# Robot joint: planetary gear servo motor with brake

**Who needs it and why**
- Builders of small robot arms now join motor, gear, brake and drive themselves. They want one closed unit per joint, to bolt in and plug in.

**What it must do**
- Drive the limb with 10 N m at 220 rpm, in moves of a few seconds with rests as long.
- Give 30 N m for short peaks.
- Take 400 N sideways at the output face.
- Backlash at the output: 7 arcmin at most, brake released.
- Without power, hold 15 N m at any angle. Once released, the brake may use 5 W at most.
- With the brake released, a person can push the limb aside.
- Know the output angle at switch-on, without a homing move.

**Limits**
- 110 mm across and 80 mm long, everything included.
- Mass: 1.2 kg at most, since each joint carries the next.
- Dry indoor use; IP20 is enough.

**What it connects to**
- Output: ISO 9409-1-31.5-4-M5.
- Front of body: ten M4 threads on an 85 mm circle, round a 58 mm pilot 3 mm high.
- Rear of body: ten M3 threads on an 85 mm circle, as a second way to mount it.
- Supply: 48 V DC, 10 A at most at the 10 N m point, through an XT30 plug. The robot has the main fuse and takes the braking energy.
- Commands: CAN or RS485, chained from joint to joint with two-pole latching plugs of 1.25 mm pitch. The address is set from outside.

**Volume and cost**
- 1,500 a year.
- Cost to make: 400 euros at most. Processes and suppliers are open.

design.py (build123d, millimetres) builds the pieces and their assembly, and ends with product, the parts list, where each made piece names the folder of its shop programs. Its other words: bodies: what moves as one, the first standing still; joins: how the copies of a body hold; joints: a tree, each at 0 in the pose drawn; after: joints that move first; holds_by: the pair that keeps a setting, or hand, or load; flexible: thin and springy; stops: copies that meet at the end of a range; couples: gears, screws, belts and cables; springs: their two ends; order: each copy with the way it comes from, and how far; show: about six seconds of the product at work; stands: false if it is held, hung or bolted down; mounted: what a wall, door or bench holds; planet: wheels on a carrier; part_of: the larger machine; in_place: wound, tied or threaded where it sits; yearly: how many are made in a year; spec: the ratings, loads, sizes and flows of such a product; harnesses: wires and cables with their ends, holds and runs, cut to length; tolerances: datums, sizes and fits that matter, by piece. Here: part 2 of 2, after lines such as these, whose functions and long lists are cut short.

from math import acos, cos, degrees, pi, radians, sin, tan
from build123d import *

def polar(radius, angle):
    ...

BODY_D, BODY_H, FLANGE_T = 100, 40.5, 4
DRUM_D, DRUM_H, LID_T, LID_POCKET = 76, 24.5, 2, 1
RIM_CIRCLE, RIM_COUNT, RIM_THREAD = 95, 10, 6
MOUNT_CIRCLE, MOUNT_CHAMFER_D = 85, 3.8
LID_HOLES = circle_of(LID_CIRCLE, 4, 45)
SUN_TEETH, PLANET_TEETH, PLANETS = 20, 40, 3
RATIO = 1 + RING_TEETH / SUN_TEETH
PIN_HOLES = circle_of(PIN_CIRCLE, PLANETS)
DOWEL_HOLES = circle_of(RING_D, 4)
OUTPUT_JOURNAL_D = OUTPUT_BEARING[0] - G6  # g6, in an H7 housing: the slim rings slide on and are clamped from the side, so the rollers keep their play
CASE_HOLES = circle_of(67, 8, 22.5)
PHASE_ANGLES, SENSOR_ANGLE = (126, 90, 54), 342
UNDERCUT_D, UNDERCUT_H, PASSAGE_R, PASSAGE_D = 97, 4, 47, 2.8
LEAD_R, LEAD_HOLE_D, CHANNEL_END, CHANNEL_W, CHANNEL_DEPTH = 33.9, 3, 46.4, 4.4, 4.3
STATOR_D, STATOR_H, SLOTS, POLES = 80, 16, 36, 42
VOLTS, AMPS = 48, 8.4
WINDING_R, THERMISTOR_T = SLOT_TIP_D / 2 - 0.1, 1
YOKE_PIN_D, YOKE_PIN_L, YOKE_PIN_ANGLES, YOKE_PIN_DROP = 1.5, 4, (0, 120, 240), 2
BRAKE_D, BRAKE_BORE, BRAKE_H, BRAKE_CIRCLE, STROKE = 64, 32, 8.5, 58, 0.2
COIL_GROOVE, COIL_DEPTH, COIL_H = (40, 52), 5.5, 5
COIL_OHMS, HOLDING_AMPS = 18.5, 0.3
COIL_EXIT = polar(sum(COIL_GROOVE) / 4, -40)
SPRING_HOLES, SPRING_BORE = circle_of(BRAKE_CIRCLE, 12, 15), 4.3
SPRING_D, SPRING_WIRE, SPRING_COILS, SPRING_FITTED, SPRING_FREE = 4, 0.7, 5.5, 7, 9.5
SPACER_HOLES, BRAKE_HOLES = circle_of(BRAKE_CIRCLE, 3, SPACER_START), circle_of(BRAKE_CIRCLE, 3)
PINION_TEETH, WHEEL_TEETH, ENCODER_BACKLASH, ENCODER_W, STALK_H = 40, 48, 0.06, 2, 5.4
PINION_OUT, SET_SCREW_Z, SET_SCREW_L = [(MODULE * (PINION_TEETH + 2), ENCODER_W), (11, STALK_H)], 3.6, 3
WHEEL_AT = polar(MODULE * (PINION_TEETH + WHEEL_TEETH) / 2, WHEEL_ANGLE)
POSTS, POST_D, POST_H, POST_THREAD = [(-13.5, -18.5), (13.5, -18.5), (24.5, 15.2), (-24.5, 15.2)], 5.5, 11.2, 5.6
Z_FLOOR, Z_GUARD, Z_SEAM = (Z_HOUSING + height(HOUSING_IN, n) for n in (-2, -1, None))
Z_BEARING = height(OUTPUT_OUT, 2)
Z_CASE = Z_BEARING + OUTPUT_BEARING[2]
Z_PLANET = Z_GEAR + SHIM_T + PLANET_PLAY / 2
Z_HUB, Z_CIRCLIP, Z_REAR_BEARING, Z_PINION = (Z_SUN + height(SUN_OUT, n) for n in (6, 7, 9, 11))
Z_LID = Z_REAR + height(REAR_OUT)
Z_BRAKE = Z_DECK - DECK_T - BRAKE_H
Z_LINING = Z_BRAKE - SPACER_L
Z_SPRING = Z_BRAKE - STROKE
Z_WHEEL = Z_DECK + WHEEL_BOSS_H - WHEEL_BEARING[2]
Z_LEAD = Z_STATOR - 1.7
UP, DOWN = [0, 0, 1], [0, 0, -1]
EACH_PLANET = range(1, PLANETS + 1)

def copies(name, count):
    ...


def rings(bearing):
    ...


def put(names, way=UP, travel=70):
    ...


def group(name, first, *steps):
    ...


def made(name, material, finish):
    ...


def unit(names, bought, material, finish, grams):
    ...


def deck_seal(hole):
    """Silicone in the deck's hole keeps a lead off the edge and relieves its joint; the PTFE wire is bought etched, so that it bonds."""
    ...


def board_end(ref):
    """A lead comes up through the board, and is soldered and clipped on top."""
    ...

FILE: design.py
def stator_lead(name, source, start, angle, ref, wires):
    """Threaded up its passage as the stator goes in, and drawn through the deck as the rear housing goes on."""
    def place(r, z):
        return [*polar(r, angle), z]

    way = [place(42, Z_FLOOR + 1.2), place(PASSAGE_R, Z_FLOOR + 1.2), place(PASSAGE_R, Z_SEAM - 0.5), place(LEAD_R, Z_SEAM - 0.5)]
    return {"name": name, "after": "Rim screw-1",
            "ends": {"motor": {"on": source, "by": "lead", "at": place(start, Z_LEAD), "out": place(1, -0.6)}, "board": board_end(ref)},
            "holds": {"deck": deck_seal(polar(LEAD_R, angle))},
            "runs": [{"via": ["motor", 62, *way, "deck"], "dressed": True}, ["deck", 14, "board"]],
            "wires": wires}


YOKE_PINS = copies("Yoke pin", len(YOKE_PIN_ANGLES))
BLACK = "#2b2b2d anodised aluminium"
product = {
    "name": "Planetary gear servo actuator with brake",
    "yearly": 1500,
    "pieces": {
        **made("Main housing", "aluminium 7075-T6", BLACK),
        **made("Rear housing", "aluminium 7075-T6", BLACK),
        **made("Lid", "aluminium 7075-T6", BLACK),
        **made("Gear case", "aluminium 7075-T6", "aluminium"),
        **made("Clamp washer", "aluminium 7075-T6", "aluminium"),
        **made("Output flange", "aluminium 7075-T6", BLACK),
        **made("Clamp sleeve", "aluminium 7075-T6", "aluminium"),
        **made("Planet cage", "aluminium 7075-T6", "aluminium"),
        **made("Ring gear", "nitriding steel 31CrMoV9", "steel"),
        **made("Planet gear", "nitriding steel 31CrMoV9", "steel"),
        **made("Sun shaft", "nitriding steel 31CrMoV9", "steel"),
        **made("Stator", "electrical steel NO20", "#2f7a4d epoxy"),
        **made("Winding", "copper winding", "copper"),
        **made("Lead guard", "G10 laminate", "#b7c48a plastic"),
        **made("Rotor disc", "aluminium 7075-T6", "aluminium"),
        **made("Rotor yoke", "mild steel S235", "zinc steel"),
        **made("Brake hub", "steel C45", "blackened steel"),
        **made("Brake body", "mild steel S235", "zinc steel"),
        **made("Brake coil", "copper winding", "copper"),
        **made("Brake spring", "spring steel", "steel"),
        **made("Armature", "mild steel S235", "blackened steel"),
        **made("Brake disc", "aluminium 7075-T6", "aluminium"),
        **made("Brake lining", "phenolic laminate", "#4a3b2c plastic"),
        **made("Counter plate", "mild steel S235", "blackened steel"),
        **made("Brake spacer", "stainless steel 303", "stainless steel"),
        **made("Encoder pinion", "stainless steel 303", "stainless steel"),
        **made("Encoder wheel", "brass C360", "brass"),
        **made("Thermal pad", "silicone", "#8fa3b8 rubber"),  # filled gap-pad silicone
        **made("Driver board", "FR4", "black plastic"),
        **unit(["Output bearing outer ring", "Output bearing inner ring"], "slim crossed roller bearing 40 x 51 x 5, 2.5 kN", "bearing steel", "ground steel", 14),
        **unit(["Needle bearing cup", "Needle bearing needles"], "drawn cup needle bearing HK0608, 6 x 10 x 8", "bearing steel", "bright steel", 1.05),
        **unit(["Planet pin"], "needle roller NRB 6 x 17.8, grade G2, in sorts from 0.012 to 0.022 over size", "hardened steel, 60 HRC", "ground steel", 4),
        **unit(["Ring dowel"], "hardened dowel pin 2 m6 x 16, steel, ISO 8734", "hardened steel, 60 HRC", "ground steel", 0.39),
        **unit(["Shaft seal"], "rotary shaft seal 12 x 18 x 3, type G without spring, nbr", "rubber", "black rubber", 1),
        **unit(["Yoke pin"], "slotted spring pin ISO 8752 1.5 x 4, heavy duty, 1.58 kN", "spring steel", "blackened spring steel", 0.03),
        **unit(["Shim"], "shim ring 6 x 12 x 0.5, steel, DIN 988", "steel strip, cold rolled", "steel", 0.33),
        **unit(["Parallel key"], "parallel key DIN6885 A 3 x 3 x 12, steel C45", "steel C45", "bright steel", 0.8),
        **unit(["Rotor magnet"], "block magnet 16 x 5 x 2, neodymium N42SH", "neodymium magnet", "nickel", 1.2),
        **unit(["Encoder magnet"], "disc magnet 6 x 2, magnetised across, neodymium N35SH", "neodymium magnet", "nickel", 0.42),
        **unit(["Wheel magnet"], "disc magnet 4 x 1, magnetised across, neodymium N35SH", "neodymium magnet", "nickel", 0.09),
        **unit(["Thermistor"], "NTC thermistor 10k with PTFE leads", "epoxy", "black plastic", 0.01),
        **unit(["Power socket"], "XT30PW-M board socket, male, right-angled, 15 A", "PA6", "#c98a2e plastic", 0.5),
        **unit(["Power pin"], "XT30PW-M board socket, male, right-angled, 15 A", "brass", "gold", 0.4),
        **unit(["Signal socket"], "JST GH 2 board socket, side entry", "PA6", "#3a3a3c plastic", 0.15),
        **unit(["Address switch"], "DIP switch DSHP04TJ, 4 ways, 1.27 pitch", "PBT", "#c9bba2 plastic", 0.15),
        "Pinion screw": {"bought": f"ISO4026 M2.5x{SET_SCREW_L}", "finish": "stainless steel"},
        "Circlip": {"bought": "shaft circlip DIN 471 10 x 1, groove 9.6 x 1.1", "material": "spring steel",
                    "finish": "blackened spring steel", "grams": 0.43, "flexible": True},
        "Wave washer": {"bought": "wave spring washer for a 16 bearing bore, 15.6 x 12.8 x 0.2, 1.5 free, 20 N", "material": "spring steel",
                        "finish": "bright steel", "grams": 0.1, "flexible": True},
        **{f"{name} bearing {ring} ring": {"bought": f"BEARING {size}"}
           for name, size in (("Front", 686), ("Rear", 688), ("Encoder", 683)) for ring in ("outer", "inner")},
        # Every screw has a threadlocking patch, which the joins leave out
        **{f"{name} screw": {"bought": size, "finish": "blackened steel"} for name, size in (
            ("Rim", "ISO4762 M2.5x6"), ("Lid", "ISO10642 M2x6"), ("Case", "ISO10642 M3x8"), ("Cage", "ISO4762 M3x16"),
            ("Plate", "ISO10642 M2.5x12"), ("Brake", "ISO7380 M3x8"), ("Board", "ISO7380 M2.5x6"))},
    },
    "bodies": {
        "frame": [],
        "rotor": ["Sun shaft-1", "Parallel key-1", "Rotor disc-1", "Rotor yoke-1", *copies("Rotor magnet", POLES), "Brake hub-1", "Circlip-1",
                  "Front bearing inner ring-1", "Rear bearing inner ring-1", "Encoder pinion-1", "Pinion screw-1", "Encoder magnet-1", *YOKE_PINS],
        "carrier": ["Output flange-1", "Output bearing inner ring-1", "Clamp sleeve-1", "Planet cage-1", "Front bearing outer ring-1",
                    *copies("Cage screw", PLANETS), *copies("Planet pin", PLANETS), *copies("Shim", 2 * PLANETS),
                    *copies("Needle bearing needles", PLANETS)],
        **{f"planet {i}": [f"Planet gear-{i}", f"Needle bearing cup-{i}"] for i in EACH_PLANET},
        "armature": ["Armature-1"],
        "disc": ["Brake disc-1", *copies("Brake lining", 2)],
        "encoder": ["Encoder wheel-1", "Encoder bearing inner ring-1", "Wheel magnet-1"],
    },
    "joins": [
        ["Front bearing outer ring-1", "Output flange-1", "press"],
        *[[pin, name, "press"] for pin in copies("Planet pin", PLANETS) for name in ("Output flange-1", "Planet cage-1")],
        *[[f"Needle bearing cup-{i}", f"Planet gear-{i}", "press"] for i in EACH_PLANET],
        ["Gear case-1", "Main housing-1", "press"],  # a locating fit, held by the case screws
        ["Ring gear-1", "Gear case-1", "press"],
        *[[pin, name, "glue"] for pin in copies("Ring dowel", len(DOWEL_HOLES)) for name in ("Gear case-1", "Ring gear-1")],
        ["Shaft seal-1", "Gear case-1", "press"],
        ["Stator-1", "Gear case-1", "glue"],
        ["Winding-1", "Stator-1", "glue"],  # wound on the teeth and varnished
        ["Thermistor-1", "Winding-1", "glue"],
        *[[name, "Sun shaft-1", "press"] for name in ("Rotor disc-1", "Brake hub-1", "Rear bearing inner ring-1")],
        ["Rotor disc-1", "Rotor yoke-1", "press"],  # a locating fit, held by the yoke pins
        *[[pin, name, "press"] for pin in YOKE_PINS for name in ("Rotor yoke-1", "Rotor disc-1")],
        *[[name, "Rotor yoke-1", "glue"] for name in copies("Rotor magnet", POLES)],  # north and south inward in turn
        ["Circlip-1", "Sun shaft-1", "snap"],
        ["Brake coil-1", "Brake body-1", "glue"],
        *[[name, "Brake disc-1", "glue"] for name in copies("Brake lining", 2)],
        ["Encoder bearing outer ring-1", "Rear housing-1", "glue"],
        ["Encoder bearing inner ring-1", "Encoder wheel-1", "press"],
        ["Encoder magnet-1", "Encoder pinion-1", "glue"],
        ["Wheel magnet-1", "Encoder wheel-1", "glue"],
        *[[name, "Driver board-1", "solder"] for name in ("Power socket-1", *copies("Signal socket", 2), "Address switch-1")],
    ],
    "joints": [
        {"name": "brake", "type": "slide", "on": "frame", "moves": "armature", "at": [0, 0, Z_SPRING], "axis": UP, "range": [0, STROKE]},
        {"name": "rotor", "type": "hinge", "on": "frame", "moves": "rotor", "at": [0, 0, Z_REAR_BEARING], "axis": UP, "after": {"brake": STROKE},
         "holds_by": ["Brake lining-2", "Armature-1"]},
        {"name": "disc", "type": "slide", "on": "rotor", "moves": "disc", "at": [0, 0, Z_LINING], "axis": UP, "range": [0, STROKE], "after": {"brake": STROKE}},
        {"name": "output", "type": "hinge", "on": "frame", "moves": "carrier", "at": [0, 0, Z_BEARING], "axis": UP},
        *[{"name": f"planet {i}", "type": "hinge", "on": "carrier", "moves": f"planet {i}", "at": [*PIN_HOLES[i - 1], Z_PLANET], "axis": UP}
          for i in EACH_PLANET],
        {"name": "encoder", "type": "hinge", "on": "frame", "moves": "encoder", "at": [*WHEEL_AT, Z_WHEEL], "axis": UP},
    ],
    "stops": [
        {"joint": "brake", "at": 0, "between": ["Armature-1", "Brake lining-2"]},
        {"joint": "brake", "at": STROKE, "between": ["Armature-1", "Brake body-1"]},
        {"joint": "disc", "at": 0, "between": ["Brake lining-1", "Counter plate-1"]},
        {"joint": "disc", "at": STROKE, "between": ["Brake lining-2", "Armature-1"]},
    ],
    "couples": [
        {"follows": "output", "drive": "rotor", "ratio": 1 / RATIO, "between": ["Planet gear-1", "Sun shaft-1"], "planet": True},
        *[{"follows": f"planet {i}", "drive": "rotor", "ratio": -SUN_TEETH / PLANET_TEETH * (1 - 1 / RATIO),
           "between": [f"Planet gear-{i}", "Sun shaft-1"], "planet": True} for i in EACH_PLANET],
        {"follows": "encoder", "drive": "rotor", "ratio": -PINION_TEETH / WHEEL_TEETH, "between": ["Encoder wheel-1", "Encoder pinion-1"]},
    ],
    "springs": [{"copy": f"Brake spring-{i}", "from": ["frame", [x, y, Z_SPRING + SPRING_FITTED]], "to": ["armature", [x, y, Z_SPRING]]}
                for i, (x, y) in enumerate(SPRING_HOLES, 1)],
    "harnesses": [
        *[stator_lead(f"Phase {phase}", "Winding-1", WINDING_R, angle, f"J{n}", [[phase, "motor.1", "board.1", f"AWG20 PTFE {colour}", AMPS]])
          for n, phase, angle, colour in zip((4, 5, 6), "UVW", PHASE_ANGLES, ("yellow", "red", "blue"))],
        stator_lead("Thermistor", "Thermistor-1", WINDING_R + THERMISTOR_T, SENSOR_ANGLE, "J7",
                    [["NTC", "motor.1", "board.1", "AWG30 PTFE white", 0.001], ["GND", "motor.2", "board.2", "AWG30 PTFE black", 0.001]]),
        {"name": "Brake", "after": "Rim screw-1",
         "ends": {"coil": {"on": "Brake coil-1", "by": "lead", "at": [*COIL_EXIT, Z_BRAKE + COIL_DEPTH], "out": UP, "pitch": 1}, "board": board_end("J8")},
         "holds": {"deck": deck_seal(COIL_EXIT)},
         "runs": [["coil", 6, "deck", 13, "board"]],
         "wires": [["COIL", "coil.1", "board.1", "AWG26 PTFE red", HOLDING_AMPS], ["BRAKE", "coil.2", "board.2", "AWG26 PTFE black", HOLDING_AMPS]]},
    ],
    "order": [
        {"put": ["Main housing-1"]},
        group("carrier", "Output flange-1", put(rings("Output")), put(rings("Front")), put(copies("Planet pin", PLANETS))),
        put(["@carrier"]), put(["Clamp sleeve-1"]), put(["Clamp washer-1"]), put(copies("Shim", PLANETS)),
        *[step for i in EACH_PLANET for step in (
            group(f"planet {i}", f"Planet gear-{i}", put([f"Needle bearing cup-{i}", f"Needle bearing needles-{i}"])), put([f"@planet {i}"]))],
        put(copies("Shim", 2 * PLANETS)[PLANETS:]), put(["Planet cage-1"]), put(copies("Cage screw", PLANETS)),
        group("case", "Gear case-1", put(copies("Ring dowel", len(DOWEL_HOLES))), put(["Ring gear-1"], DOWN), put(["Shaft seal-1"])),
        group("stator", "Stator-1", {"put": ["Winding-1"], "in_place": "wound"}, put(["Thermistor-1"], [*polar(1, SENSOR_ANGLE), 0], 10),
              put(["@case"], DOWN)),
        put(["@stator"]), put(copies("Case screw", len(CASE_HOLES)), DOWN),
        group("rotor", "Sun shaft-1", put(["Parallel key-1"], [1, 0, 0], 10), put(["Rotor disc-1"]), put(["Rotor yoke-1"], DOWN),
              *[put([pin], [*polar(1, angle), 0], 10) for pin, angle in zip(YOKE_PINS, YOKE_PIN_ANGLES)],
              put(copies("Rotor magnet", POLES), DOWN, 25), put(["Brake hub-1"]), put(["Circlip-1"]), put(rings("Rear"))),
        put(["@rotor"]), put(["Lead guard-1"]),  # a quill, centred in the housing's spigot bore, lowers the rotor by its shaft against the magnets' pull
        group("disc", "Brake disc-1", put(["Brake lining-1"], DOWN), put(["Brake lining-2"])),
        group("brake", "Brake body-1", put(["Brake coil-1"], DOWN), put(copies("Brake spring", len(SPRING_HOLES)), DOWN),
              put(["Armature-1"], DOWN), put(copies("Brake spacer", len(SPACER_HOLES)), DOWN), put(["@disc"], DOWN),
              put(["Counter plate-1"], DOWN), put(copies("Plate screw", len(SPACER_HOLES)), DOWN),
              put(["Rear housing-1"]), put(copies("Brake screw", len(BRAKE_HOLES))), put(["Wave washer-1"], DOWN)),  # grease keeps it in its seat
        put(["@brake"]), put(copies("Rim screw", RIM_COUNT)),  # the disc is clamped centred; the output is turned until the spline drops in
        group("encoder", "Encoder wheel-1", put(rings("Encoder"), DOWN)),  # pressed on by its inner ring; the outer one then slips into its glued seat
        put(["@encoder"]), put(["Encoder pinion-1"]), put(["Pinion screw-1"], [1, 0, 0], 5),
        put(["Encoder magnet-1", "Wheel magnet-1"]), put(["Thermal pad-1"]),
        group("board", "Driver board-1", put(["Power socket-1", *copies("Power pin", 2)], DOWN), put(copies("Signal socket", 2), DOWN),
              put(["Address switch-1"])),
        {"put": ["@board"], "path": [[0, 1.8, 0], [0, 0, 30]]},
        put(copies("Board screw", len(POSTS))), put(["Lid-1"]), put(copies("Lid screw", len(LID_HOLES))),
    ],
    "show": [{"light": True, "seconds": 0.2}, {"move": {"brake": STROKE}, "seconds": 0.4}, {"move": {"disc": STROKE / 2}, "seconds": 0.1},
             {"move": {"rotor": 360 * RATIO}, "seconds": 5},
             {"move": {"disc": 0}, "seconds": 0.1}, {"move": {"brake": 0}, "seconds": 0.4}],
    "tolerances": {"Output flange": {"features": [{"at": [OUTPUT_JOURNAL_D / 2, 0, (Z_BEARING + Z_CASE) / 2], "size": "h6"}]},
                   "together": [["Output flange", "Planet cage"]]},  # screwed together, reamed for the planet pins, and kept as a marked pair
    "stands": False, "mounted": ["Main housing-1"], "part_of": "robot arm",
    "spec": {
        # The robot's supply has the main fuse and takes the braking energy
        "volts": VOLTS, "watts": 400, "ip": 20, "size": [BODY_D, BODY_D, Z_LID + LID_T], "grams": 1370,
        "mates": [["Output flange-1", "robot flange 31.5"], ["Main housing-1", f"PCD {MOUNT_CIRCLE}"], ["Rear housing-1", f"PCD {MOUNT_CIRCLE}"]],
        "work": [{"drive": "rotor", "by": "motor", "out": "output", "travel": 360 / RATIO, "newtons": 12000, "rated": 2300}],
        "loads": [{"joint": "output", "newton_metres": 37}, {"on": "Output flange-1", "newtons": 500, "way": [1, 0, 0], "at": [0, 0, 0]}],
    },
}
